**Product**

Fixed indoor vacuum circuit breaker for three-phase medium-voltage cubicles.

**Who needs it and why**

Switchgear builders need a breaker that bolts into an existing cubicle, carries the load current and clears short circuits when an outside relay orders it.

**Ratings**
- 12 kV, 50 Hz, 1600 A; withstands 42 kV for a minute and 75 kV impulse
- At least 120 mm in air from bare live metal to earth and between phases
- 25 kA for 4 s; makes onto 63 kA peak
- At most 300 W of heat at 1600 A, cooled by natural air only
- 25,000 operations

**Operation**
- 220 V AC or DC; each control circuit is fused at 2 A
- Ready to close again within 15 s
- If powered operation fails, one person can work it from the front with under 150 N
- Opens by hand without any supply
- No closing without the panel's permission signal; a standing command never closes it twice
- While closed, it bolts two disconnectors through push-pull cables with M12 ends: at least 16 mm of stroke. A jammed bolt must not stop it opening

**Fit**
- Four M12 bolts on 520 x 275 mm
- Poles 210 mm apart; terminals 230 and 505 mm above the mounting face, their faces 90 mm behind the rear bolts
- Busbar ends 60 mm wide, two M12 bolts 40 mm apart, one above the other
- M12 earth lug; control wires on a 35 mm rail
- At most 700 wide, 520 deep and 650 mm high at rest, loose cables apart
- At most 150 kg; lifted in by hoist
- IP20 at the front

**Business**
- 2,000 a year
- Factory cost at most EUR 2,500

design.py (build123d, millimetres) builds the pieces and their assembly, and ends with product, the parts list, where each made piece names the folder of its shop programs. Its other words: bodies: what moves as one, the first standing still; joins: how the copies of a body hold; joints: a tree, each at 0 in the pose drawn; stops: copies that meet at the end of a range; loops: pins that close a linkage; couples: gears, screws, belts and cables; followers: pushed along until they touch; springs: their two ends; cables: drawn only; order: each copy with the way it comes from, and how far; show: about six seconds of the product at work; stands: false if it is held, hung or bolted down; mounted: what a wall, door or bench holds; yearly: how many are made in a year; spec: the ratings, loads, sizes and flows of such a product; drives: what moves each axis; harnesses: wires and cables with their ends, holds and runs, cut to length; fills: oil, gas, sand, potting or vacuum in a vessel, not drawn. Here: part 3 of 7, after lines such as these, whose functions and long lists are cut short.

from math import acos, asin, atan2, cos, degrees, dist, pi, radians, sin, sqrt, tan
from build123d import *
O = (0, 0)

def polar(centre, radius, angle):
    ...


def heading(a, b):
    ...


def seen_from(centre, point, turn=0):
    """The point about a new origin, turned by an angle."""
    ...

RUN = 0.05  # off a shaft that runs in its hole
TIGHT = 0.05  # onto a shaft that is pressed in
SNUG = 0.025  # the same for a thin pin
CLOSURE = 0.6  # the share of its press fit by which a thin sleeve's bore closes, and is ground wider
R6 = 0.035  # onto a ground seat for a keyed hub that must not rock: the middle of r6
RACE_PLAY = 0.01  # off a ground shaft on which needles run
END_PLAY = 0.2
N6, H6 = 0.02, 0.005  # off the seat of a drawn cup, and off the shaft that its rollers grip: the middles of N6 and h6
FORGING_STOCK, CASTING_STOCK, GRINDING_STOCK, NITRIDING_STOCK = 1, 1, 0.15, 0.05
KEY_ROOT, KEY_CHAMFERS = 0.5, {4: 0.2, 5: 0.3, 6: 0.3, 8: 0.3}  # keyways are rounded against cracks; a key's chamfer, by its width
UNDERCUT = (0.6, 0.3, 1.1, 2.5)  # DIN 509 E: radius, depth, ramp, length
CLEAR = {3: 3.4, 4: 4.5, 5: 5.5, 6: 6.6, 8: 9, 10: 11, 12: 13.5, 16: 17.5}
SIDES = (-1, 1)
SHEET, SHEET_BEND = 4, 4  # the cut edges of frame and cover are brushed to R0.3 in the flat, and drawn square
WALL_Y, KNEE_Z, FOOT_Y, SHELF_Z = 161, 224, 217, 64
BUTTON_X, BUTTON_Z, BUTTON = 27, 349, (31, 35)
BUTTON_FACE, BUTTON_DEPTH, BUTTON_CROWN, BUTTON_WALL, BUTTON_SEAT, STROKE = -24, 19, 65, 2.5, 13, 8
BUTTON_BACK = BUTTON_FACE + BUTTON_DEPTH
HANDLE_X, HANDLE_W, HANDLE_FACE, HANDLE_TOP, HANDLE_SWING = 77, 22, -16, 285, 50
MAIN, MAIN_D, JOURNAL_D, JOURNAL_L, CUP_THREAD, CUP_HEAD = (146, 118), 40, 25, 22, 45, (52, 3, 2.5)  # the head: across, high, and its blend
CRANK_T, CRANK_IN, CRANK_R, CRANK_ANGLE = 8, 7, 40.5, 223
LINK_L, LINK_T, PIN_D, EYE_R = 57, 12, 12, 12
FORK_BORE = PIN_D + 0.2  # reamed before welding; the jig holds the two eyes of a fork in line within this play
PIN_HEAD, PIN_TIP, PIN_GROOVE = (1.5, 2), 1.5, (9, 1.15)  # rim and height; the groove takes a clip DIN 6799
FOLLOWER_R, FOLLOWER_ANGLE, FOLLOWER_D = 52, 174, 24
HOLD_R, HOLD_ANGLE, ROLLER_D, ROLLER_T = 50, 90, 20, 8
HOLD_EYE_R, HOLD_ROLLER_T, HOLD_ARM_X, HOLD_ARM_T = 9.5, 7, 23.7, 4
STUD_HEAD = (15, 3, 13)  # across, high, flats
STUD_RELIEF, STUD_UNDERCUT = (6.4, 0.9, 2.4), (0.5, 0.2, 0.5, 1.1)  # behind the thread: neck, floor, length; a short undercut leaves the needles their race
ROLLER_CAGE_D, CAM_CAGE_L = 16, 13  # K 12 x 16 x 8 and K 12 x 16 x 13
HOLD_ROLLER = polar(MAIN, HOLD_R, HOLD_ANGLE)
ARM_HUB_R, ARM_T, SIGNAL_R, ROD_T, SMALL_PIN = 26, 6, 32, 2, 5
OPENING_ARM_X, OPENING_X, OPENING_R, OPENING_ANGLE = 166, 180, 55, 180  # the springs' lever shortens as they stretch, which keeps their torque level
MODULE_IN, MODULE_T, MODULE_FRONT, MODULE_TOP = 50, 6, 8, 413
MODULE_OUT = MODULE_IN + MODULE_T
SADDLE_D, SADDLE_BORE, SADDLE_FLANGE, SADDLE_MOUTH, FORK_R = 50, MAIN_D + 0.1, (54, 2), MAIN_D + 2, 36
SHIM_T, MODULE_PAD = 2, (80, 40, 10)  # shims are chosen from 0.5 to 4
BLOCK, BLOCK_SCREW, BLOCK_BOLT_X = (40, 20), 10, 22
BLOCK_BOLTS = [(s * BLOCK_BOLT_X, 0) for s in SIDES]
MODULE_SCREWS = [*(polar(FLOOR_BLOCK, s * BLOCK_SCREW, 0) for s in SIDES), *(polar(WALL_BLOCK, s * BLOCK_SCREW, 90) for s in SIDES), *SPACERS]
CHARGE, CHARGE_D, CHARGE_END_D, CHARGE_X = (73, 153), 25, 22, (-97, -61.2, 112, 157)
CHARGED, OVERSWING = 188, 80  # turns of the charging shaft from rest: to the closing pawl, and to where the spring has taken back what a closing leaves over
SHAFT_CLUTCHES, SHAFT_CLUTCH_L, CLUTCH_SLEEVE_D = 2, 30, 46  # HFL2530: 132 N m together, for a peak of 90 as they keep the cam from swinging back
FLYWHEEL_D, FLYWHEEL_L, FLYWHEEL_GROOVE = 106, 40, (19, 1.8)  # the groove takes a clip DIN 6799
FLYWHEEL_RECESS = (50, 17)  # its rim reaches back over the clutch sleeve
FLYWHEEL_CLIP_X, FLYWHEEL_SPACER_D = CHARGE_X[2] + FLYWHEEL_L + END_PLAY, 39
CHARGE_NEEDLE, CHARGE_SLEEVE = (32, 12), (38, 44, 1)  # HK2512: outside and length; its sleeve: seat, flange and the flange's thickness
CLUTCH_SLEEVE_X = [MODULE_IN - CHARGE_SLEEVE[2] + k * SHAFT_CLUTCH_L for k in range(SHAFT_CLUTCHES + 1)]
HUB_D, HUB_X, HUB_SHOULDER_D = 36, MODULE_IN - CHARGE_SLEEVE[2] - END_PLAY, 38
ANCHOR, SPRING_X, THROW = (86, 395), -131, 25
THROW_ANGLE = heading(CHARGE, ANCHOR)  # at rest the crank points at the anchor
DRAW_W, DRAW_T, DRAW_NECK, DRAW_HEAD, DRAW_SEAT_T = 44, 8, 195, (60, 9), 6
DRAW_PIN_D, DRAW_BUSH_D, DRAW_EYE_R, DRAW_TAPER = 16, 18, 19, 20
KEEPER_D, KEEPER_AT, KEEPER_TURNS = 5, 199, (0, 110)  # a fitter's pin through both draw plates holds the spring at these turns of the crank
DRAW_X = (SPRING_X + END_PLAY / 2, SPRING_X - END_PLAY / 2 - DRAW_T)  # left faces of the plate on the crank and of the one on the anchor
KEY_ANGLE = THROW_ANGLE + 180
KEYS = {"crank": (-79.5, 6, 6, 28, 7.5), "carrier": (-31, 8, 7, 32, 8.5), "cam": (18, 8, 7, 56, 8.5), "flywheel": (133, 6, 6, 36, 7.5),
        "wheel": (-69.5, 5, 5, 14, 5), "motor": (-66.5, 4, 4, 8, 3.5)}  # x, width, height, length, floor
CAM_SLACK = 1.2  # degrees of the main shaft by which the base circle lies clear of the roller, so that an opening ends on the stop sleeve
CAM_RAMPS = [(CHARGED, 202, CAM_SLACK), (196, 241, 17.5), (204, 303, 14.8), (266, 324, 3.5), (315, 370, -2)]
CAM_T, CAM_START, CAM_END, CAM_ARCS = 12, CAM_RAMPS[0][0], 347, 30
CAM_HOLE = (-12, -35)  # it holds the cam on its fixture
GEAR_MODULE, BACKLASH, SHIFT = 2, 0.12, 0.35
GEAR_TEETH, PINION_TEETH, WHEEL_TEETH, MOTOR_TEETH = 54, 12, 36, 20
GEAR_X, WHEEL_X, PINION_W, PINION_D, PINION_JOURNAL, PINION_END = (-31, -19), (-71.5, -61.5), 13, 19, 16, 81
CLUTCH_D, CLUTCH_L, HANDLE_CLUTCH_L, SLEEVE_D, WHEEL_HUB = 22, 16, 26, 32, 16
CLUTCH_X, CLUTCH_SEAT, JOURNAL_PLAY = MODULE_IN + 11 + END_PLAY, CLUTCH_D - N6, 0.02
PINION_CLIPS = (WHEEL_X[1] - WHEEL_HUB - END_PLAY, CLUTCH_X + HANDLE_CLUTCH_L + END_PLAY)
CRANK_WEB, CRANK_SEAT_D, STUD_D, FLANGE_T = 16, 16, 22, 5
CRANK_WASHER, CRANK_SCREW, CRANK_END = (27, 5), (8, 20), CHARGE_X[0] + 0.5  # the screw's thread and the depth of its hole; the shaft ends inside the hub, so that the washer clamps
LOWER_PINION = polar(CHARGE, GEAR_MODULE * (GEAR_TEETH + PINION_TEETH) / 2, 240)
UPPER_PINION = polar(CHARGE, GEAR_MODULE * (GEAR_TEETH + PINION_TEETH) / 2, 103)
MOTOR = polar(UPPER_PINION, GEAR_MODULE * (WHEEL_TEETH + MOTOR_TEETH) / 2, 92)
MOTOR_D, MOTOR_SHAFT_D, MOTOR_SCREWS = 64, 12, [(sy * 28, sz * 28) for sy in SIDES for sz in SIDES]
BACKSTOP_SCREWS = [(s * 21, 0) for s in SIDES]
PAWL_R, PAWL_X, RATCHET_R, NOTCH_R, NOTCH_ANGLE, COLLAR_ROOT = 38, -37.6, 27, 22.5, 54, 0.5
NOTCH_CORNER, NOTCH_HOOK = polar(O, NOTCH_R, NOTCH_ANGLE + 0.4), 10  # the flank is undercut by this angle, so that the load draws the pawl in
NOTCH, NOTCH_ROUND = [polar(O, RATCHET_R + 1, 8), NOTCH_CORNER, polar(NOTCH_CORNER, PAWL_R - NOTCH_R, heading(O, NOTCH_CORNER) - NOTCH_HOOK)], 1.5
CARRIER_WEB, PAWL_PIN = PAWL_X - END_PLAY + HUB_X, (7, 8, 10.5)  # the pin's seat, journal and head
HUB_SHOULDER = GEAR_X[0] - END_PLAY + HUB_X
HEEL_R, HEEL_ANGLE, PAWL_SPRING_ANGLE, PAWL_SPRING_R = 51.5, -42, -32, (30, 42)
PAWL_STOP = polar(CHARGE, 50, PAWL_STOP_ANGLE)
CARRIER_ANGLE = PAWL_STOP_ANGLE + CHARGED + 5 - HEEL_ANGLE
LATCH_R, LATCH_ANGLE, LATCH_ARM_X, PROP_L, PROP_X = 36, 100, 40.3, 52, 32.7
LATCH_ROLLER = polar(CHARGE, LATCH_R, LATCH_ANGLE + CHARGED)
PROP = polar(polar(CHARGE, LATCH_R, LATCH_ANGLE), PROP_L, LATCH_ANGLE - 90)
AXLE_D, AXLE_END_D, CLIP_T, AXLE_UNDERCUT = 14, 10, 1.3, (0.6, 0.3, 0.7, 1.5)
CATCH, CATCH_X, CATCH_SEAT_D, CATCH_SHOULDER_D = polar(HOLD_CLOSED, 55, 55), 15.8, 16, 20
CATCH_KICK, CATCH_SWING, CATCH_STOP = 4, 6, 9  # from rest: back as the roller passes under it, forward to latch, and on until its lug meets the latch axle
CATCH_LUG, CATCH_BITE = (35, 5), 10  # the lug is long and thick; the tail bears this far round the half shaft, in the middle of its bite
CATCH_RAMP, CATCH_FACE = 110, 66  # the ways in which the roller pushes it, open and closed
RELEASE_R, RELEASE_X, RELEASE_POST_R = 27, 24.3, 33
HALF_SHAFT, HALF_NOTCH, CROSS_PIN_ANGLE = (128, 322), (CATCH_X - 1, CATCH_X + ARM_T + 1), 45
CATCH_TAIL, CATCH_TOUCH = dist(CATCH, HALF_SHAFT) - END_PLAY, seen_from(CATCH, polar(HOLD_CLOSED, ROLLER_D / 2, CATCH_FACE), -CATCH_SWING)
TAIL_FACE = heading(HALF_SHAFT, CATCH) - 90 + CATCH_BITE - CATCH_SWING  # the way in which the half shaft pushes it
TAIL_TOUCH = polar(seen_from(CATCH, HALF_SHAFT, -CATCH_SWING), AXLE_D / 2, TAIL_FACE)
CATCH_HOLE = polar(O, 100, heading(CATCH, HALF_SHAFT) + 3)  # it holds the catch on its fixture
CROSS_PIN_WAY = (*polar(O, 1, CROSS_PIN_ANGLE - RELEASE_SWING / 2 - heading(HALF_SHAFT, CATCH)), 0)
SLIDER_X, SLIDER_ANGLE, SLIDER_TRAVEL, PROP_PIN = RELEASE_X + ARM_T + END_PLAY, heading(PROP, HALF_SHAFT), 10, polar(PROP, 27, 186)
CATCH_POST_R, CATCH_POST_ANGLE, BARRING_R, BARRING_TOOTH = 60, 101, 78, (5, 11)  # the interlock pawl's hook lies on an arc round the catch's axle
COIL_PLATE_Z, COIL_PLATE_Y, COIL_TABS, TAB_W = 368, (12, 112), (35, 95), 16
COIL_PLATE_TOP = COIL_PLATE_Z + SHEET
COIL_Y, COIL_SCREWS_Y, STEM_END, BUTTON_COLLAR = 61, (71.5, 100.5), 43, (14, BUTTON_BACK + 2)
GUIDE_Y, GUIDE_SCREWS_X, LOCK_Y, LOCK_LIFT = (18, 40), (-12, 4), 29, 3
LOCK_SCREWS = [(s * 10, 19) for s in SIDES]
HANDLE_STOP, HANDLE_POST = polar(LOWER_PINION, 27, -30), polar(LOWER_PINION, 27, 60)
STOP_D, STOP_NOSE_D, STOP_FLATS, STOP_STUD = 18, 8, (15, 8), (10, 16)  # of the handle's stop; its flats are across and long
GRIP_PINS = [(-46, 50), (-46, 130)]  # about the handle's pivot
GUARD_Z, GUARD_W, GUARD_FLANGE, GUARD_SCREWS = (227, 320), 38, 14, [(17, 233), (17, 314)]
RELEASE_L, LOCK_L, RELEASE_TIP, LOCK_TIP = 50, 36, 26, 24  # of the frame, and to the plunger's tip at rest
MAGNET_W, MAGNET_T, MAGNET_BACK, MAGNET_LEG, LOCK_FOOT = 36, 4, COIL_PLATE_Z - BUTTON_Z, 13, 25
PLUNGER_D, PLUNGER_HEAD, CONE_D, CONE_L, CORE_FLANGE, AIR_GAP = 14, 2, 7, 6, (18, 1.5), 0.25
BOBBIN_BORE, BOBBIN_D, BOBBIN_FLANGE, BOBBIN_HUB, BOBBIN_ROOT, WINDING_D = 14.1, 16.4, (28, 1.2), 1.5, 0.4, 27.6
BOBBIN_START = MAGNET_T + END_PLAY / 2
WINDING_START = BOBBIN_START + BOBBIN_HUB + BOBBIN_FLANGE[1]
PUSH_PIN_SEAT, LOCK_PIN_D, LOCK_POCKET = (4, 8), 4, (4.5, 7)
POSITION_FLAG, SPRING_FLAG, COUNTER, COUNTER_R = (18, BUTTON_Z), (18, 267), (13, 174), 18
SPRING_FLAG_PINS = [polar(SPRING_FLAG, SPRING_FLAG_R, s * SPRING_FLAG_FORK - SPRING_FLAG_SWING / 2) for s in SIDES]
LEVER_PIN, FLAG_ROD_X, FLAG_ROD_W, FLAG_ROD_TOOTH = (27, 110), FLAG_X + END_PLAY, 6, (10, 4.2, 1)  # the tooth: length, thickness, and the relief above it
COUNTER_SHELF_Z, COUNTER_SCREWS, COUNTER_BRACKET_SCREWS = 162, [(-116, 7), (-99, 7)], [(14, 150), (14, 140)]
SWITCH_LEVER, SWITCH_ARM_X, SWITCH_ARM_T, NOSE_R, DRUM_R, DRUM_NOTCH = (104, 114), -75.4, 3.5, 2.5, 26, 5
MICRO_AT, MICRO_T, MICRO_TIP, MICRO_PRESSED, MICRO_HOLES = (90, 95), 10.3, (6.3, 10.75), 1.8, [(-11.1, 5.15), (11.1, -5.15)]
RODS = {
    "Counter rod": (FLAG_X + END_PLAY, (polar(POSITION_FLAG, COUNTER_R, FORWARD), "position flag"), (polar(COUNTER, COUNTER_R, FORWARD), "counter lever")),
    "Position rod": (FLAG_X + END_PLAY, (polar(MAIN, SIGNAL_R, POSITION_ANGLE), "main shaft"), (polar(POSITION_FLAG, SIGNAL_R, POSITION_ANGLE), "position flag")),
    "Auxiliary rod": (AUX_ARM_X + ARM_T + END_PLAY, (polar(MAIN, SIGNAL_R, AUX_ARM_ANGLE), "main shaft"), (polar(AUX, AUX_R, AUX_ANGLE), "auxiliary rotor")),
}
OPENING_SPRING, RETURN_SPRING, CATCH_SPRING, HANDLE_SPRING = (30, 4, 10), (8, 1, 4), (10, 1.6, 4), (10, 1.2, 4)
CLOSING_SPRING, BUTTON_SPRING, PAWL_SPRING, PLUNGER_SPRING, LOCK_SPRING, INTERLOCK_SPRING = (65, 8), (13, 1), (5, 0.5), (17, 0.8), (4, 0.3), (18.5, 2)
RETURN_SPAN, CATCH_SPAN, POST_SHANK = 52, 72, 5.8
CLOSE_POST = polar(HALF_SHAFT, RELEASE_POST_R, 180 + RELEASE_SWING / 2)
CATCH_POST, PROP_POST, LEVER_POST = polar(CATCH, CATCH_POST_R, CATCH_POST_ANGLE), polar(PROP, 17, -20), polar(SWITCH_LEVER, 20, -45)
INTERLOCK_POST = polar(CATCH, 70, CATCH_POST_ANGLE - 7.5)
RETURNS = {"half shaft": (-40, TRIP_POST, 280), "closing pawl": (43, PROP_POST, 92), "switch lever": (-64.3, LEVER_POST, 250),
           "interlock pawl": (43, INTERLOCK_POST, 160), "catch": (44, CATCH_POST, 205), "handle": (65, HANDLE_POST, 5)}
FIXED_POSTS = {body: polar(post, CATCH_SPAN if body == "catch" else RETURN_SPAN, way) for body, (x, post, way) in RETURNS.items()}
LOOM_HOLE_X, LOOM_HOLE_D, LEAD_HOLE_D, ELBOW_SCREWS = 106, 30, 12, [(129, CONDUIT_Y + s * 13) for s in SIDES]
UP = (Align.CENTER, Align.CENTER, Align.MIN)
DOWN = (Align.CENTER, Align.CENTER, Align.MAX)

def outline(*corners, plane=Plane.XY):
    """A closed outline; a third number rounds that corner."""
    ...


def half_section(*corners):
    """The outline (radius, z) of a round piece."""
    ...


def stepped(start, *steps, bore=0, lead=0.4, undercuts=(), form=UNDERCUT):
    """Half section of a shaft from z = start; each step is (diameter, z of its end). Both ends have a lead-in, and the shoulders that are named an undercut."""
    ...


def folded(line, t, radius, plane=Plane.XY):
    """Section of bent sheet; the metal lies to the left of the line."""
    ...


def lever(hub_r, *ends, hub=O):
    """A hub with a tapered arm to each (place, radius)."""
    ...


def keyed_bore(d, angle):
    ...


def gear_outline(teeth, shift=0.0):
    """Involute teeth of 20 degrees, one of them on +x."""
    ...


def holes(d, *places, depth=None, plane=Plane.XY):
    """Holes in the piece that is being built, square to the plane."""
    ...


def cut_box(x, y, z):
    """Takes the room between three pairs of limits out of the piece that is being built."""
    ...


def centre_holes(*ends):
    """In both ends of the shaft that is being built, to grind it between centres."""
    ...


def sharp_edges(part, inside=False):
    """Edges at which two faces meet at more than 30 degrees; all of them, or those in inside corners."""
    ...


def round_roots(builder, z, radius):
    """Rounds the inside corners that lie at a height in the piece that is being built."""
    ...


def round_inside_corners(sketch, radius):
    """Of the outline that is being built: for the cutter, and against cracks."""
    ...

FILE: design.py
def make_latch_roller(bore=PIN_D, wide=HOLD_ROLLER_T):
    with BuildPart() as roller:
        revolve(stepped(END_PLAY, (ROLLER_D, wide + END_PLAY), bore=bore), Axis.Z)
    return roller.part


def make_closing_roller():
    """It runs on needles, so that the closing coil frees it at 85% of its voltage."""
    return make_latch_roller(ROLLER_CAGE_D, ROLLER_T)


def make_roller_stud():
    shoulder, (head, high, flats) = ROLLER_T + 2 * END_PLAY, STUD_HEAD
    neck, floor, length = STUD_RELIEF
    with BuildPart() as stud:
        revolve(stepped(-7.5, (8, 0), (PIN_D - RACE_PLAY, shoulder), (head, shoulder + high), undercuts=[shoulder], form=STUD_UNDERCUT), Axis.Z)
        revolve(half_section((4, -length), (neck / 2, -floor), (neck / 2, 0, UNDERCUT[0]), (4, 0)), Axis.Z, mode=Mode.SUBTRACT)
        for s in SIDES:  # spanner flats
            cut_box((s * flats / 2, s * head), (-head, head), (shoulder, shoulder + high))
    return stud.part


def hook_groove(d, neck, wire, at):
    """Steps of a pin of diameter d with a groove for a spring's hook."""
    return (d, at - wire / 2 - 0.5), (neck, at + wire / 2 + 0.5), (d, at + wire / 2 + 4)


def make_opening_spring_pin():
    with BuildPart() as pin:
        revolve(stepped(-ARM_T, (FORK_BORE + TIGHT, 0), *hook_groove(14, OPENING_SPRING[2], OPENING_SPRING[1], OPENING_X - OPENING_ARM_X - ARM_T)), Axis.Z)
    return pin.part

# ================================================================ drive module
def make_module_plate(side, stock=0):
    front, top, foot, rear, tip = MODULE_FRONT, MODULE_TOP, SHEET + SHIM_T, WALL_Y - SHIM_T, MAIN[0] + SADDLE_D / 2
    with BuildPart() as plate:
        extrude(outline((front, foot, 3), (115, foot, 3), (115, MAIN[1] - FORK_R, 10), (tip, MAIN[1] - FORK_R, 6), (tip, MAIN[1] + FORK_R, 6), (rear, 180, 10), (rear, top, 3), (front, top, 3)), MODULE_T)
        holes(SADDLE_D - 2 * stock, MAIN)
        cut_box((MAIN[0], tip), [MAIN[1] + s * SADDLE_MOUTH / 2 for s in SIDES], (0, MODULE_T))
        holes(CLEAR[8], *MODULE_SCREWS)
        holes(CHARGE_SLEEVE[0], CHARGE)
        holes(PINION_JOURNAL + 2, LOWER_PINION, UPPER_PINION)
        holes(AXLE_END_D, CATCH, PROP, HALF_SHAFT)
        holes(SMALL_PIN, *[FIXED_POSTS[body] for body, (x, *_) in RETURNS.items() if x * side > 0])
        for y in COIL_TABS:
            cut_box((y - TAB_W / 2 - 0.1, y + TAB_W / 2 + 0.1), (COIL_PLATE_Z, COIL_PLATE_Z + SHEET + 0.3), (0, MODULE_T))
        if side < 0:
            holes(STUD_D, ANCHOR, MOTOR)
            holes(CLEAR[5], *[(MOTOR[0] + u, MOTOR[1] + v) for u, v in MOTOR_SCREWS])
            holes(8, POSITION_FLAG, SPRING_FLAG, PAWL_STOP)
            holes(6, SWITCH_LEVER)
            holes(4, *COUNTER_BRACKET_SCREWS)
            for d, (u, v) in zip((3, CLEAR[4]), MICRO_HOLES):  # the microswitches are set by swinging them in the wide hole
                holes(d, (MICRO_AT[0] - u, MICRO_AT[1] + v))
        else:
            holes(slot := MOTOR_D + 1, MOTOR)
            cut_box((0, MOTOR[0]), [MOTOR[1] + s * slot / 2 for s in SIDES], (0, MODULE_T))  # the motor comes out to the front
            holes(16, ANCHOR)
            holes(STOP_STUD[0] + 0.2, HANDLE_STOP)
            holes(4, *GUARD_SCREWS)
            holes(5, *[(UPPER_PINION[0] + u, UPPER_PINION[1] + v) for u, v in BACKSTOP_SCREWS])
    return plate.part


def make_left_module_plate():
    return make_module_plate(-1)


def make_right_module_plate():
    return make_module_plate(1)


def make_saddle():
    """An open bush, bonded into a module plate's fork. Its flange takes the main shaft's thrust."""
    flange, t = SADDLE_FLANGE
    with BuildPart() as saddle:
        revolve(stepped(-t, (flange, 0), (SADDLE_D - 0.1, MODULE_T), bore=SADDLE_BORE), Axis.Z)
        cut_box((0, flange), (-SADDLE_BORE / 2, SADDLE_BORE / 2), (-t, MODULE_T))
    return saddle.part


def make_module_shim():
    with BuildPart() as shim:
        with BuildSketch():
            RectangleRounded(*MODULE_PAD[:2], 4)
        extrude(amount=SHIM_T)
        holes(CLEAR[10], *BLOCK_BOLTS)
    return shim.part


def make_block(bolt_hole):
    with BuildPart() as block:
        Box(*BLOCK, 2 * MODULE_IN)
        holes(8, *[(u * BLOCK_SCREW, 0, s * MODULE_IN) for u in SIDES for s in SIDES], depth=19)
        holes(bolt_hole, *[(0, s * BLOCK_BOLT_X) for s in SIDES], plane=Plane.XZ)
    return block.part


def make_floor_block():
    return make_block(CLEAR[10])


def make_wall_block():
    return make_block(8)


def make_spacer():
    with BuildPart() as spacer:
        revolve(stepped(-MODULE_IN, (16, MODULE_IN)), Axis.Z)
        holes(8, *[(0, 0, s * MODULE_IN) for s in SIDES], depth=19)
    return spacer.part


def draw_journal(shoulder):
    """Steps of a stud from its shoulder on: the journal of a draw plate, and the groove for a clip of size 12."""
    end = shoulder + DRAW_T + END_PLAY
    return (DRAW_PIN_D - RUN, end), (12, end + CLIP_T + 0.05), (DRAW_PIN_D - RUN, end + 4)


def make_spring_anchor():
    shoulder = -DRAW_X[1] - DRAW_T
    with BuildPart() as anchor:
        revolve(stepped(-MODULE_OUT, (16 - RUN, -MODULE_IN), (25, MODULE_IN), (STUD_D - RUN, shoulder), *draw_journal(shoulder), undercuts=[MODULE_IN]), Axis.Z)
    return anchor.part


def make_draw_plate():  # a pressed spring needs no hooks
    """Two of them pass through the closing spring from opposite ends, so that the crank's pull compresses it. Pinned together, they go on and come off with the spring held."""
    (wide, long), half = DRAW_HEAD, DRAW_W / 2
    side = [(DRAW_TAPER, half), (DRAW_NECK, half), (DRAW_NECK, wide / 2), (DRAW_NECK + long, wide / 2, 6)]
    with BuildPart() as plate:
        with BuildSketch():
            add(lever(DRAW_EYE_R, ((DRAW_TAPER, 0), half)))
            add(outline(*side, *[(u, -v, *radius) for u, v, *radius in side[::-1]]))
        extrude(amount=DRAW_T)
        holes(DRAW_BUSH_D, O)
        holes(KEEPER_D, (KEEPER_AT, 0), *[(dist(polar(CHARGE, THROW, THROW_ANGLE - turn), ANCHOR) - KEEPER_AT, 0) for turn in KEEPER_TURNS])
    return plate.part


def make_spring_seat():
    """It lies under the head of one draw plate and guides the other."""
    with BuildPart() as seat:
        Cylinder(CLOSING_SPRING[0] / 2, DRAW_SEAT_T, align=UP)
        Box(2 * DRAW_T + END_PLAY + 0.3, DRAW_W + 0.3, DRAW_SEAT_T, align=UP, mode=Mode.SUBTRACT)
    return seat.part


def make_bearing_sleeve():
    """Bonded into its plate with retaining compound, like the saddle: a press fit would close the bearing's seat."""
    (seat, flange, t), (bore, length) = CHARGE_SLEEVE, CHARGE_NEEDLE
    with BuildPart() as sleeve:
        revolve(stepped(t - length, (seat - RUN, 0), (flange, t), bore=bore - N6, lead=0.3), Axis.Z)
    return sleeve.part


def make_clutch_sleeve(closure=CLOSURE):
    """Its bore is turned straight, and ground wider where it sits in the plate."""
    with BuildPart() as sleeve:
        revolve(stepped(CLUTCH_SLEEVE_X[0], (CHARGE_SLEEVE[0] + TIGHT, MODULE_OUT), (CLUTCH_SLEEVE_D, CLUTCH_SLEEVE_X[-1]), bore=CHARGE_NEEDLE[0] - N6, lead=0.3), Axis.Z)
        holes(CHARGE_NEEDLE[0] - N6 + closure * TIGHT, (0, 0, CLUTCH_SLEEVE_X[0]), depth=MODULE_OUT - CLUTCH_SLEEVE_X[0])
    return sleeve.part


def cut_key_seat(seat, root=KEY_ROOT):
    """A seat to DIN 6885 on the +x side of the shaft that is being built."""
    x, width, height, length, floor = KEYS[seat]
    with BuildPart(mode=Mode.PRIVATE) as slot:
        with BuildSketch(Plane.YZ.offset(floor)), Locations((0, x)):
            SlotOverall(length, width, rotation=90)
        extrude(amount=height)
        fillet(slot.edges().group_by(Axis.X)[0], root)
    add(slot.part, mode=Mode.SUBTRACT)


def make_charging_shaft():
    """The spring crank is pressed on over its key, and an end screw clamps it against the shoulder."""
    end, (groove, wide) = CHARGE_END_D - JOURNAL_PLAY, FLYWHEEL_GROOVE
    with BuildPart() as shaft:
        revolve(stepped(CRANK_END, (CHARGE_END_D + R6, CHARGE_X[1]), (CHARGE_D - RACE_PLAY, CHARGE_X[2]), (end, FLYWHEEL_CLIP_X), (groove, FLYWHEEL_CLIP_X + wide), (end, CHARGE_X[3]),
                        undercuts=CHARGE_X[1:3]), Axis.Z)
        centre_holes(CRANK_END, CHARGE_X[3])
        holes(CRANK_SCREW[0], (0, 0, CRANK_END), depth=CRANK_SCREW[1])
        for seat in ("crank", "carrier", "cam", "flywheel"):
            cut_key_seat(seat)
    return shaft.part


def make_flywheel():
    recess, deep = FLYWHEEL_RECESS
    with BuildPart() as wheel:
        revolve(stepped(-deep, (FLYWHEEL_D, FLYWHEEL_L), lead=1), Axis.Z)
        revolve(half_section((0, -deep), (recess / 2, -deep), (recess / 2, 0, 1), O), Axis.Z, mode=Mode.SUBTRACT)
        extrude(keyed_bore(CHARGE_END_D, 0), FLYWHEEL_L, mode=Mode.SUBTRACT)
    return wheel.part


def make_flywheel_spacer():
    """With the spring crank it locates the charging shaft."""
    with BuildPart() as spacer:
        revolve(stepped(CLUTCH_SLEEVE_X[-1] + END_PLAY, (FLYWHEEL_SPACER_D, CHARGE_X[2]), bore=CHARGE_D + 0.1), Axis.Z)
    return spacer.part


def cam_outline():
    track = [cam_point(CAM_START + (CAM_END - CAM_START) * k / (2 * CAM_ARCS)) for k in range(2 * CAM_ARCS + 1)]
    tip, base = track[-1], dist(O, track[0])
    root = polar(O, base, heading(O, tip))
    with BuildSketch() as profile:
        with BuildLine():
            for k in range(0, 2 * CAM_ARCS, 2):
                ThreePointArc(*track[k:k + 3])
            Line(tip, root)
            ThreePointArc(root, polar(O, base, 30), track[0])
        make_face()
        for corner, radius in ((tip, 1.5), (root, 8)):
            fillet(profile.vertices().sort_by_distance((*corner, 0))[0], radius)
    return profile.sketch


def main_turn(turn):
    """The main shaft's angle while the cam carries it."""
    return sum(lift * (1 - cos(pi * min(max((turn - start) / (end - start), 0), 1))) / 2 for start, end, lift in CAM_RAMPS) - CAM_SLACK


def cam_point(turn):
    """The point of the cam that bears on the roller after this turn from rest."""
    before, centre, after = (seen_from(CHARGE, polar(MAIN, FOLLOWER_R, FOLLOWER_ANGLE + main_turn(t)), t) for t in (turn - 0.01, turn, turn + 0.01))
    return polar(centre, FOLLOWER_D / 2, heading(before, after) + 90)


def make_cam():
    with BuildPart() as cam:
        extrude(cam_outline(), CAM_T)
        extrude(keyed_bore(CHARGE_D, KEY_ANGLE), CAM_T, mode=Mode.SUBTRACT)
        holes(CLEAR[8], CAM_HOLE)
    return cam.part


def latch_arm_casting(stock=CASTING_STOCK):
    """Its hub reaches to the cam."""
    end = CAM_T / 2 - LATCH_ARM_X - stock
    with BuildPart() as casting:
        extrude(lever(22, (seen_from(CHARGE, LATCH_ROLLER), 9)), HUB_X - LATCH_ARM_X + stock)
        revolve(half_section((0, end), (19.5, end), (19.5, 0, 2), (21.8, 0), (21.8, 1), (0, 1)), Axis.Z)
        holes(CHARGE_D - 2 * CASTING_STOCK, O)
    return casting.part


def make_latch_arm():
    with BuildPart() as arm:
        add(latch_arm_casting(0))
        extrude(keyed_bore(CHARGE_D, KEY_ANGLE), LATCH_ARM_X, both=True, mode=Mode.SUBTRACT)
        holes(8, seen_from(CHARGE, LATCH_ROLLER))
    return arm.part


def pawl_carrier_casting(stock=CASTING_STOCK):
    """The gear runs on its hub; the pawl's pivot is on +x."""
    seat = polar(O, PAWL_SPRING_R[0], PAWL_SPRING_ANGLE)
    with BuildPart() as casting:
        with BuildSketch(Plane.XY.offset(-stock)):
            add(lever(24, ((PAWL_R, 0), 7), (seat, 7)))
            add(lever(7, (seat, 7), hub=(PAWL_R, 0)))
        extrude(amount=CARRIER_WEB + stock)
        Cylinder((HUB_SHOULDER_D if stock else HUB_D - RUN) / 2, HUB_X - CAM_T / 2 + stock, align=UP)
        Cylinder(HUB_SHOULDER_D / 2, HUB_SHOULDER, align=UP)
        fillet(casting.edges().sort_by_distance((-HUB_SHOULDER_D / 2, 0, CARRIER_WEB))[0], 0.8)
        with Locations(Location((*seat, CARRIER_WEB), (0, 0, PAWL_SPRING_ANGLE))):  # seat of the pawl's spring
            Box(3.5, 9, ARM_T, align=UP)
            Box(4, PAWL_SPRING[0] + 0.4, ARM_T, align=(Align.MIN, Align.CENTER, Align.MIN), mode=Mode.SUBTRACT)
        fillet([edge for edge in sharp_edges(casting.part, inside=True) if dist(tuple(edge @ 0.5)[:2], seat) < 7], 0.5)
        holes(CHARGE_D - 2 * stock, O)
    return casting.part


def make_pawl_carrier():
    with BuildPart() as carrier:
        add(pawl_carrier_casting(0))
        extrude(keyed_bore(CHARGE_D, KEY_ANGLE - CARRIER_ANGLE), HUB_X, mode=Mode.SUBTRACT)
        holes(PAWL_PIN[0], (PAWL_R, 0))
    return carrier.part


def make_charging_gear():
    """A collar with one notch drives the pawl."""
    ramp, corner, flank = NOTCH
    with BuildPart() as gear:
        with BuildSketch():
            Circle(RATCHET_R)
            add(outline(ramp, (*corner, NOTCH_ROUND), flank, polar(O, PAWL_R, heading(O, ramp))), mode=Mode.SUBTRACT)
        extrude(amount=PAWL_X - GEAR_X[0])
        extrude(gear_outline(GEAR_TEETH, -SHIFT), GEAR_X[1] - GEAR_X[0])
        Cylinder(22, -CAM_T / 2 - END_PLAY - GEAR_X[0], align=UP)
        holes(HUB_D, O)
        Cylinder(HUB_SHOULDER_D / 2 + 0.5, GEAR_X[0] - PAWL_X, align=DOWN, mode=Mode.SUBTRACT)
        for face in GEAR_X:
            round_roots(gear, face - GEAR_X[0], COLLAR_ROOT)
    return gear.part


def make_drive_pawl():
    """About the charging shaft. The stop pin presses its heel in and lifts the nose."""
    pivot, seat, tip = (PAWL_R, 0), polar(O, PAWL_SPRING_R[1], PAWL_SPRING_ANGLE), polar(O, NOTCH_R - 0.2, NOTCH_ANGLE)
    with BuildPart() as pawl:
        with BuildSketch() as profile:
            add(outline((*tip, NOTCH_ROUND), (*polar(tip, 9, NOTCH_ANGLE - NOTCH_HOOK), 1), polar(O, 43, 6), polar(O, 44.5, -4), (*polar(O, HEEL_R + 0.5, HEEL_ANGLE + 5), 2),
                        (*polar(O, HEEL_R, HEEL_ANGLE), 2), (*polar(O, 44.5, -60), 1), (*polar(O, 41, -58), 1), polar(O, 39, -22), polar(O, 32, -4), polar(O, 30, 12)))
            with Locations(pivot):
                Circle(7)
            with Locations(seat):
                Rectangle(6, PAWL_SPRING[0] + 1.2, rotation=PAWL_SPRING_ANGLE, align=(Align.MAX, Align.CENTER), mode=Mode.SUBTRACT)
            round_inside_corners(profile, 0.5)
        extrude(amount=ARM_T)
        with Locations((*pivot, ARM_T)):
            CounterBoreHole(PAWL_PIN[1] / 2, (PAWL_PIN[2] + 0.5) / 2, 1.5)
    return pawl.part


def make_pawl_pin():
    (seat, journal, head), shoulder = PAWL_PIN, ARM_T - 1.2
    with BuildPart() as pin:
        revolve(stepped(-10, (seat + SNUG, 0), (journal - RUN, shoulder), (head, ARM_T + END_PLAY), lead=0.3, undercuts=[0]), Axis.Z)
    return pin.part


def spring_crank_casting(stock=CASTING_STOCK):
    """The throw is on +x. Its drum has the notch that the switch lever drops into when the spring is charged."""
    edge, floor, face = 270 - THROW_ANGLE + CHARGED - 5, DRUM_R - DRUM_NOTCH, Plane.XY.offset(-stock)
    with BuildPart() as casting:
        with BuildSketch(face) as drum:
            with BuildLine():
                Line(polar(O, DRUM_R, edge), polar(O, floor, edge))
                RadiusArc(polar(O, floor, edge), polar(O, floor, edge + 50), -floor)
                Line(polar(O, floor, edge + 50), polar(O, DRUM_R, edge + 99))
                ThreePointArc(polar(O, DRUM_R, edge + 99), polar(O, DRUM_R, edge + 230), polar(O, DRUM_R, edge))
            make_face()
            fillet(drum.vertices(), 1.2)
        extrude(amount=CHARGE_X[1] - CHARGE_X[0] + 2 * stock)
        extrude(face * lever(DRUM_R + 1.5, ((THROW, 0), 14)), CRANK_WEB + stock)
        fillet(casting.faces().filter_by(Plane.XY).sort_by(Axis.Z)[1].inner_wires()[0].edges(), 0.8)
        holes(CHARGE_END_D - 2 * stock, O)
    return casting.part


def make_spring_crank():
    with BuildPart() as crank:
        add(spring_crank_casting(0))
        extrude(keyed_bore(CHARGE_END_D, 180), CHARGE_X[1] - CHARGE_X[0], mode=Mode.SUBTRACT)
        holes(CRANK_SEAT_D, (THROW, 0), depth=CRANK_WEB + 1)
        holes(CRANK_SEAT_D - 0.5, (THROW, 0), depth=CRANK_WEB + 2)
    return crank.part


def make_crank_washer():
    return make_ring(CRANK_WASHER[0], CRANK_SCREW[0] + 0.4, CRANK_WASHER[1])


def make_crank_pin():
    shoulder = CHARGE_X[0] - DRAW_X[0] - DRAW_T
    with BuildPart() as pin:
        revolve(stepped(-CRANK_WEB, (CRANK_SEAT_D + TIGHT, 0), (STUD_D, shoulder), *draw_journal(shoulder), undercuts=[0]), Axis.Z)
    return pin.part


def make_pinion_shaft(left_end, right_end, clip):
    shoulder, journal = MODULE_IN - 1 - END_PLAY, PINION_JOURNAL - H6
    steps = [(journal, -shoulder), (PINION_D, GEAR_X[0]), (PINION_D + 1, GEAR_X[0] + PINION_W), (PINION_D, shoulder)]
    with BuildPart() as shaft:
        revolve(stepped(left_end, *steps, (journal, right_end), undercuts=[z for _, z in steps]), Axis.Z)
        extrude(Plane.XY.offset(GEAR_X[0]) * gear_outline(PINION_TEETH, SHIFT), PINION_W)
        revolve(clip_groove(clip), Axis.Z, mode=Mode.SUBTRACT)
        centre_holes(left_end, right_end)
    return shaft.part


def clip_groove(z):
    """Half section of the groove for a clip of size 12."""
    return half_section((6, z), (9, z), (9, z + CLIP_T + 0.05), (6, z + CLIP_T + 0.05))


def make_upper_pinion():
    with BuildPart() as shaft:
        add(make_pinion_shaft(-PINION_END, PINION_END, PINION_CLIPS[0] - CLIP_T))
        cut_key_seat("wheel")
    return shaft.part


def make_lower_pinion():
    return make_pinion_shaft(WHEEL_X[1], PINION_END + HANDLE_CLUTCH_L - CLUTCH_L, PINION_CLIPS[1])


def make_motor_wheel():
    with BuildPart() as wheel:
        extrude(gear_outline(WHEEL_TEETH), WHEEL_X[0] - WHEEL_X[1])
        Cylinder(16, WHEEL_HUB, align=DOWN)
        fillet(wheel.edges().sort_by_distance((0, 0, WHEEL_X[0] - WHEEL_X[1]))[0], 1)
        extrude(keyed_bore(PINION_JOURNAL, 0), -WHEEL_HUB, mode=Mode.SUBTRACT)
    return wheel.part


def make_motor_pinion():
    with BuildPart() as pinion:
        extrude(gear_outline(MOTOR_TEETH), WHEEL_X[0] - WHEEL_X[1])
        extrude(keyed_bore(MOTOR_SHAFT_D, 0), WHEEL_X[0] - WHEEL_X[1], mode=Mode.SUBTRACT)
    return pinion.part


def backstop_casting(stock=CASTING_STOCK):
    with BuildPart() as casting:
        extrude(Plane.XY.offset(-stock) * lever(SLEEVE_D / 2, *[(at, 6) for at in BACKSTOP_SCREWS]), FLANGE_T + stock)
        Cylinder(SLEEVE_D / 2, CLUTCH_L + 6, align=UP)
        holes(CLUTCH_SEAT - 2 * stock, O)
    return casting.part


def make_backstop_housing():
    with BuildPart() as housing:
        add(backstop_casting(0))
        holes(CLEAR[5], *BACKSTOP_SCREWS)
    return housing.part


def make_handle_arm():
    stop, middle = seen_from(LOWER_PINION, HANDLE_STOP), GRIP_PINS[1][0]
    with BuildPart() as arm:
        with BuildSketch():
            Circle(36)
            add(outline((middle - 6, -4, 10), (-24, -24), (-10, 30), (-26, 34, 4), (middle + 6, 110), (middle + 6, GRIP_PINS[1][1] + 15, 3), (middle - 6, GRIP_PINS[1][1] + 15, 3)))
            SlotArc(Edge.make_three_point_arc(*(seen_from(O, stop, -HANDLE_SWING * k / 2) for k in range(3))), STOP_NOSE_D + 0.1, mode=Mode.SUBTRACT)
        extrude(amount=ARM_T)
        holes(SLEEVE_D + 0.2, O)
        holes(SMALL_PIN, seen_from(LOWER_PINION, HANDLE_POST))
        holes(4, *GRIP_PINS)
    return arm.part


def make_handle_hub():
    with BuildPart() as hub:
        revolve(stepped(0, (SLEEVE_D, HANDLE_CLUTCH_L), bore=CLUTCH_SEAT), Axis.Z)
    return hub.part


def make_handle_stop():
    """Its nose runs in the slot of the handle's arm."""
    (stud, long), (across_flats, high), shoulder = STOP_STUD, STOP_FLATS, HANDLE_X - ARM_T / 2 - 0.5 - MODULE_OUT
    with BuildPart() as stop:
        revolve(stepped(-long, (stud, 0), (STOP_D, shoulder), (STOP_NOSE_D, shoulder + ARM_T + 1), lead=1), Axis.Z)
        for s in SIDES:  # spanner flats
            cut_box((s * across_flats / 2, s * STOP_D), (-STOP_D, STOP_D), (shoulder - high, shoulder))
    return stop.part


def make_handle_guard():
    """It closes the fascia's opening behind the handle's tip against fingers."""
    with BuildPart() as guard:
        extrude(folded([(0, MODULE_FRONT + GUARD_FLANGE), (0, MODULE_FRONT), (GUARD_W, MODULE_FRONT)], ROD_T, ROD_T, Plane.XY.offset(GUARD_Z[0])), GUARD_Z[1] - GUARD_Z[0])
        holes(CLEAR[4], *GUARD_SCREWS, plane=Plane.YZ)
    return guard.part


AXLE_CLIPS = [SLIDER_X - END_PLAY - CLIP_T, PROP_X + ARM_T + END_PLAY]


def make_latch_axle():
    with BuildPart() as axle:
        revolve(stepped(-MODULE_OUT, (AXLE_END_D - RUN, -MODULE_IN), (AXLE_D - RUN, MODULE_IN), (AXLE_END_D - RUN, MODULE_OUT)), Axis.Z)
        for x in AXLE_CLIPS:
            revolve(clip_groove(x), Axis.Z, mode=Mode.SUBTRACT)
    return axle.part


def make_catch_axle():
    """It bears the contact springs' load while the breaker is closed, so spacers take the place of clips and their grooves."""
    journal, shoulder = AXLE_END_D - RUN, CATCH_X - END_PLAY
    with BuildPart() as axle:
        revolve(stepped(-MODULE_OUT, (journal, -MODULE_IN), (CATCH_SHOULDER_D, shoulder), (CATCH_SEAT_D - RUN, MODULE_IN), (journal, MODULE_OUT), undercuts=[-MODULE_IN, shoulder, MODULE_IN],
                        form=AXLE_UNDERCUT), Axis.Z)
        centre_holes(-MODULE_OUT, MODULE_OUT)
    return axle.part


def make_axle_sleeve(start, end):
    with BuildPart() as sleeve:
        revolve(stepped(start, (CATCH_SHOULDER_D, end), bore=CATCH_SEAT_D), Axis.Z)
    return sleeve.part


def make_catch_spacer():
    return make_axle_sleeve(CATCH_X + ARM_T + END_PLAY, SLIDER_X)


def make_pawl_spacer():
    return make_axle_sleeve(SLIDER_X + CRANK_T + END_PLAY, MODULE_IN - END_PLAY)


def make_catch(stock=0):
    """Drawn tripped: the ramp behind its belly lies on the roller, and its tail lies in the half-shaft's notch. The blank has stock on the tail and on both working faces."""
    slope = CATCH_FACE - CATCH_SWING
    face = [polar(polar(CATCH_TOUCH, -stock, slope), along, slope + 90) for along in (-3, 9 + stock / 2)]
    ramp = [polar(seen_from(CATCH, polar(HOLD_ROLLER, ROLLER_D / 2, CATCH_RAMP)), along, CATCH_RAMP + 90) for along in (-12, 0.7)]
    belly = [ramp[1], *(seen_from(CATCH, polar(MAIN, HOLD_R + ROLLER_D / 2, HOLD_ANGLE + a), CATCH_KICK) for a in (14, 22))]
    tail, way = CATCH_TAIL, heading(CATCH, HALF_SHAFT)
    tip, heel = (polar(polar(TAIL_TOUCH, -stock, TAIL_FACE), along, TAIL_FACE + 90) for along in (dist(O, TAIL_TOUCH) - tail - stock, 8))
    lead, trail = heading(O, tip), way + CATCH_KICK + 5
    (long, thick), sole = CATCH_LUG, heading(CATCH, PROP) - degrees(asin((AXLE_D - RUN) / 2 / dist(CATCH, PROP))) - CATCH_STOP
    lug = [polar(O, 14, sole), polar(O, long, sole), polar(polar(O, long, sole), thick, sole - 90), polar(O, 22, way + 40)]
    with BuildPart() as catch:
        with BuildSketch() as profile:
            with BuildLine():
                ThreePointArc(*belly)
                Polyline(belly[2], *face, seen_from(CATCH, polar(PROP, 11, -58), CATCH_KICK), *lug, polar(O, tail - 30, trail - 1), polar(O, tail - 8, trail), polar(O, tail + stock, trail))
                RadiusArc(polar(O, tail + stock, trail), polar(O, tail + stock, lead), tail + stock)
                Polyline(polar(O, tail + stock, lead), heel, polar(O, tail - 30, lead + 1), polar(O, 12, way - 90), *ramp)
            make_face()
            Circle(13)
            round_inside_corners(profile, 3)
        extrude(amount=ARM_T)
        holes(CATCH_SEAT_D, O)
        holes(SMALL_PIN, seen_from(CATCH, CATCH_POST))
        holes(CLEAR[5], CATCH_HOLE)
    return catch.part


def make_closing_pawl(stock=0):
    """Its nose is an arc round its pivot, so the load neither draws it in nor throws it out. The blank has stock there."""
    nose, way = PROP_L - ROLLER_D / 2 + stock, LATCH_ANGLE + 90
    with BuildPart() as pawl:
        with BuildSketch() as profile:
            with BuildLine():
                Polyline(polar(O, nose, way - 8), polar(O, 11, way - 90), polar(O, 11, way + 90), polar(O, nose, way + 5))
                RadiusArc(polar(O, nose, way + 5), polar(O, nose, way - 8), nose)
            make_face()
            add(lever(12, (seen_from(PROP, PROP_POST), 5)))
            round_inside_corners(profile, 3)
        extrude(amount=ARM_T)
        holes(AXLE_D, O)
        holes(6, seen_from(PROP, PROP_PIN))
        holes(RETURN_SPRING[2], seen_from(PROP, PROP_POST))
    return pawl.part


def make_closing_slider():
    """It rides on the pawl's axle and the half-shaft; the closing crank lifts it, and it lifts the pawl. The interlock pawl hooks over its tooth."""
    span, ledge, gusset, (deep, long) = dist(PROP, HALF_SHAFT), 4.5, 20, BARRING_TOOTH
    axle = seen_from(PROP, CATCH, -SLIDER_ANGLE)
    root, tip = ((axle[0] + sqrt((BARRING_R - 0.4)**2 - (v - axle[1])**2), v) for v in (0, -deep))
    ledges = [polar(seen_from(PROP, pin, -SLIDER_ANGLE), s * (3 + ledge / 2), 0) for s, pin in zip(SIDES, (PROP_PIN, CLOSE_POST))]
    with BuildPart() as slider:
        with BuildSketch():
            Rectangle(span, 9.5, align=(Align.MIN, Align.MIN))
            add(outline(root, tip, (tip[0] - long, -deep), (tip[0] - long - 3, 0)))
            with Locations((ledges[1][0], 9)):  # the upper ledge takes the whole push on a barred button
                add(outline(O, (0, gusset), (-gusset, 0)))
            for (u, v), at, shaft in zip(ledges, (0, span), (AXLE_D, PIN_D)):
                with Locations((u, 0)):
                    RectangleRounded(ledge, v + 4, 2, align=(Align.CENTER, Align.MIN))
                with Locations((at - SLIDER_TRAVEL / 2, 0)):
                    SlotCenterToCenter(SLIDER_TRAVEL, shaft + 7.5)
                    SlotCenterToCenter(SLIDER_TRAVEL, shaft + 0.1, mode=Mode.SUBTRACT)
        extrude(amount=ROD_T)
    return slider.part

def make_interlock_pawl():
    """Lies along +x against the catch's post, and follows it forward when the breaker is closed. Once the slider has fallen back, the hook keeps it down."""
    post, throat, back = 3, 6, 14
    with BuildPart() as pawl:
        with BuildSketch():
            Circle(12.5)
            add(outline((0, -post), (CATCH_POST_R + 2, -post), (CATCH_POST_R + 6, 1 - throat), (BARRING_R - 0.2, -throat, 0.5), (BARRING_R, 0.7), (BARRING_R + 9, -3, 2), (BARRING_R + 9, -back, 8),
                        (CATCH_POST_R, -back), (0, -10)))
        extrude(amount=CRANK_T)
        holes(CATCH_SEAT_D, O)
        holes(RETURN_SPRING[2], seen_from(CATCH, INTERLOCK_POST, -CATCH_POST_ANGLE))
    return pawl.part


def make_half_shaft():
    """The catch's tail swings through the notch on its +x side."""
    seat, clip, inner = PIN_D - RUN, PROP_X, MODULE_IN - END_PLAY
    with BuildPart() as shaft:
        revolve(stepped(-MODULE_OUT, (AXLE_END_D - RUN, -inner), (seat, -RELEASE_X), (AXLE_D, RELEASE_X - END_PLAY), (seat, clip), (PIN_GROOVE[0], clip + PIN_GROOVE[1]), (seat, inner),
                        (AXLE_END_D - RUN, MODULE_OUT)), Axis.Z)
        extrude(outline(*[(0, z, 0.5) for z in HALF_NOTCH], *[(AXLE_D, z) for z in HALF_NOTCH[::-1]], plane=Plane.XZ), AXLE_D, both=True, mode=Mode.SUBTRACT)
        holes(3, O, plane=Plane((0, 0, -RELEASE_X - ARM_T / 2), z_dir=CROSS_PIN_WAY))
        centre_holes(-MODULE_OUT, MODULE_OUT)
    return shaft.part


def make_release_crank():
    with BuildPart() as crank:
        with BuildSketch() as profile:
            add(lever(10, ((0, RELEASE_R - 4), 3.5), ((-RELEASE_POST_R, 0), 5.5)))
            with Locations((0, RELEASE_R)):
                Circle(5)
            round_inside_corners(profile, 3)
        extrude(amount=ARM_T)
        holes(PIN_D, O)
        holes(SMALL_PIN, (-RELEASE_POST_R, 0))
        holes(3, O, plane=Plane((0, 0, ARM_T / 2), z_dir=(*polar(O, 1, CROSS_PIN_ANGLE), 0)))
    return crank.part


def make_coil_plate():
    with BuildPart() as plate:
        with BuildSketch():
            with Locations((0, sum(COIL_PLATE_Y) / 2)):
                Rectangle(2 * MODULE_IN, COIL_PLATE_Y[1] - COIL_PLATE_Y[0])
            with Locations(*[(0, y) for y in COIL_TABS]):
                Rectangle(2 * MODULE_OUT, TAB_W)
        extrude(amount=SHEET)
        holes(CLEAR[4], *[(s * BUTTON_X, y) for s in SIDES for y in COIL_SCREWS_Y])
        holes(CLEAR[5], (BUTTON_X, LOCK_Y), *[(x, LOCK_Y) for x in GUIDE_SCREWS_X])
        holes(4, *[(BUTTON_X + u, LOCK_Y + v) for u, v in LOCK_SCREWS])
        holes(LEAD_HOLE_D, (0, COIL_Y))  # for the coils' leads
    return plate.part


def make_button_guide():
    top = COIL_PLATE_Z - BUTTON_Z
    with BuildPart() as guide:
        with Locations((0, 0, top)):
            Box(80, GUIDE_Y[1] - GUIDE_Y[0], 28, align=DOWN)
        holes(8, *[(s * BUTTON_X, 0) for s in SIDES], plane=Plane.XZ)
        holes(CLEAR[4], (BUTTON_X, 0, top), depth=top)
        holes(5, *[(x, 0, top) for x in GUIDE_SCREWS_X], depth=16)
    return guide.part


def make_button_stem():
    """The locking magnet's pin drops into its neck."""
    with BuildPart() as stem:
        revolve(stepped(BUTTON_BACK - BUTTON_SEAT + 0.5, (8 + TIGHT, BUTTON_BACK), BUTTON_COLLAR, (10, GUIDE_Y[0] - STROKE), (7.9, LOCK_Y - 2.5), (5, LOCK_Y + 2.5),
                        (7.9, GUIDE_Y[1]), (6, GUIDE_Y[1] + 0.75), (7.9, STEM_END)), Axis.Z)
    return stem.part


def make_post(length):
    """Its shank is knurled."""
    with BuildPart() as post:
        revolve(stepped(-POST_SHANK, (SMALL_PIN + TIGHT, 0), (6, length - 9), (RETURN_SPRING[2], length - 1.5), (6, length)), Axis.Z)
    return post.part


def make_spring_post():
    return make_post(14)


def make_catch_post():
    return make_post(26)


# ================================================================ releases and locking magnet
def make_magnet_frame(length, first_leg):
    """A strap that leads the flux back from the core to the plunger; its back lies toward -y."""
    with BuildPart() as frame:
        extrude(folded([(MAGNET_LEG, length), (-MAGNET_BACK, length), (-MAGNET_BACK, 0), (first_leg, 0)], MAGNET_T, MAGNET_T, Plane.YZ), MAGNET_W / 2, both=True)
        holes(PLUNGER_D, O)
        holes(PLUNGER_D + 2 * AIR_GAP, O, depth=MAGNET_T)
    return frame.part


def make_release_frame():
    with BuildPart() as frame:
        add(make_magnet_frame(RELEASE_L, MAGNET_LEG))
        holes(4, *[(0, y - COIL_Y) for y in COIL_SCREWS_Y], plane=Plane.XZ)
    return frame.part


def make_lock_frame():
    with BuildPart() as frame:
        add(make_magnet_frame(LOCK_L, LOCK_FOOT))
        holes(CLEAR[4], *LOCK_SCREWS)
    return frame.part


def bobbin_core(length):
    """The mould's pin, which leaves stock to ream."""
    small, large = BOBBIN_BORE / 2 - 0.55, BOBBIN_BORE / 2 - 0.05
    return half_section((0, -length), (small, -length), (small, 0), (large, length), (large, 2 * length), (0, 2 * length))


def make_bobbin(length, reamed):
    tube, rim, cheek = BOBBIN_D / 2, BOBBIN_FLANGE[0] / 2, BOBBIN_START + BOBBIN_HUB
    end = [(0, BOBBIN_START), (tube, BOBBIN_START), (tube, cheek, BOBBIN_ROOT), (rim, cheek + 0.1), (rim, WINDING_START - 0.1), (tube, WINDING_START, BOBBIN_ROOT)]
    with BuildPart() as bobbin:
        revolve(half_section(*end, *[(r, length - z, *radius) for r, z, *radius in end[::-1]]), Axis.Z)
        revolve(bobbin_core(length), Axis.Z, mode=Mode.SUBTRACT)
        if reamed:
            holes(BOBBIN_BORE, O)
    return bobbin.part


def make_release_bobbin(reamed=True):
    return make_bobbin(RELEASE_L, reamed)


def make_lock_bobbin(reamed=True):
    return make_bobbin(LOCK_L, reamed)


def make_winding(length):
    """Its ends are spliced to stranded leads, which are taped down under the outer wrap and impregnated with it."""
    with BuildPart() as winding:
        revolve(stepped(WINDING_START, (WINDING_D, length - WINDING_START), bore=BOBBIN_D, lead=0), Axis.Z)
        fillet(winding.edges().filter_by(GeomType.CIRCLE).group_by(SortBy.RADIUS)[0], BOBBIN_ROOT)
    return winding.part


def make_release_winding():  # 4200 turns of 0.18, 200 ohms: 245 W at 220 V, until the auxiliary switch cuts it off
    return make_winding(RELEASE_L)


def make_lock_winding():  # 28000 turns of 0.05, 17 kilohms: 3 W at 220 V
    return make_winding(LOCK_L)


def make_core(length, floor):
    """It is pressed into the frame; the plunger's cone closes on its hollow one."""
    r, (flange, t), deep = PLUNGER_D / 2, CORE_FLANGE, CONE_L - 1
    with BuildPart() as core:
        revolve(stepped(floor - deep, (PLUNGER_D + TIGHT, length), (flange, length + t), lead=0.2), Axis.Z)
        revolve(half_section((0, floor - CONE_L), (r - RUN / 2, floor - CONE_L), (CONE_D / 2, floor), (0, floor)), Axis.Z, mode=Mode.SUBTRACT)
    return core.part


def make_release_core():
    with BuildPart() as core:
        add(make_core(RELEASE_L, RELEASE_TIP + STROKE))
        holes(SMALL_PIN + 0.2, (0, 0, RELEASE_L))
    return core.part


def make_lock_core():
    with BuildPart() as core:
        add(make_core(LOCK_L, LOCK_TIP + LOCK_LIFT))
        holes(LOCK_POCKET[0], (0, 0, LOCK_TIP + LOCK_LIFT), depth=LOCK_POCKET[1])
    return core.part


def plunger_nose(tip):
    return ((PLUNGER_D - RUN) / 2, tip - CONE_L), (CONE_D / 2, tip), (0, tip)


def make_coil_plunger():
    head, start = CORE_FLANGE[0] / 2, STEM_END - COIL_Y
    with BuildPart() as plunger:
        revolve(half_section((0, start), (head, start), (head, start + PLUNGER_HEAD), ((PLUNGER_D - RUN) / 2, start + PLUNGER_HEAD), *plunger_nose(RELEASE_TIP)), Axis.Z)
        holes(PUSH_PIN_SEAT[0], (0, 0, RELEASE_TIP), depth=PUSH_PIN_SEAT[1] + 1)
    return plunger.part


def make_push_pin():
    """Of brass, so that it doesn't bridge the gap. Its seat is knurled, and its clip stops the plunger at rest."""
    (seat, deep), clip = PUSH_PIN_SEAT, RELEASE_L + CORE_FLANGE[1]
    with BuildPart() as pin:
        revolve(stepped(RELEASE_TIP - deep, (seat + SNUG, RELEASE_TIP), (SMALL_PIN, clip), (4, clip + 0.75), (SMALL_PIN, HALF_SHAFT[0] - STROKE / 2 - 5 - COIL_Y)), Axis.Z)
    return pin.part


def make_lock_plunger():
    pin, end = LOCK_PIN_D / 2, BUTTON_Z + 2.6 - COIL_PLATE_TOP
    with BuildPart() as plunger:
        revolve(half_section((0, end), (pin, end), (pin, 0), ((PLUNGER_D - RUN) / 2, 0), *plunger_nose(LOCK_TIP)), Axis.Z)
    return plunger.part


# ================================================================ signals
def make_flat_rod(name):
    length = dist(RODS[name][1][0], RODS[name][2][0])
    with BuildPart() as rod:
        extrude(lever(5, ((length, 0), 5)), ROD_T)
        holes(SMALL_PIN + 0.15, O, (length, 0))
    return rod.part


def make_spring_flag_rod():
    """It stands on the switch lever and slides along the flag's stud; its tooth lies between the flag's two pins."""
    half, top, (long, thick, relief) = FLAG_ROD_W / 2, SPRING_FLAG[1] - LEVER_PIN[1] + FLAG_ROD_W, FLAG_ROD_TOOTH
    under = SPRING_FLAG_PINS[0][1] + SMALL_PIN / 2 - LEVER_PIN[1]
    tooth = [(half, under, 1), (half + long, under, 1), (half + long, under + thick, 1), (half - relief, under + thick, 1)]
    with BuildPart() as rod:
        with BuildSketch():
            add(outline((-half, 0), (half, 0), *tooth, (half - relief, top, 2), (-half, top, 2)))
            Circle(5)
        extrude(amount=ROD_T)
        holes(SMALL_PIN + 0.15, O)
    return rod.part


def make_counter_rod():
    return make_flat_rod("Counter rod")


def make_position_rod():
    return make_flat_rod("Position rod")


def make_auxiliary_rod():
    return make_flat_rod("Auxiliary rod")
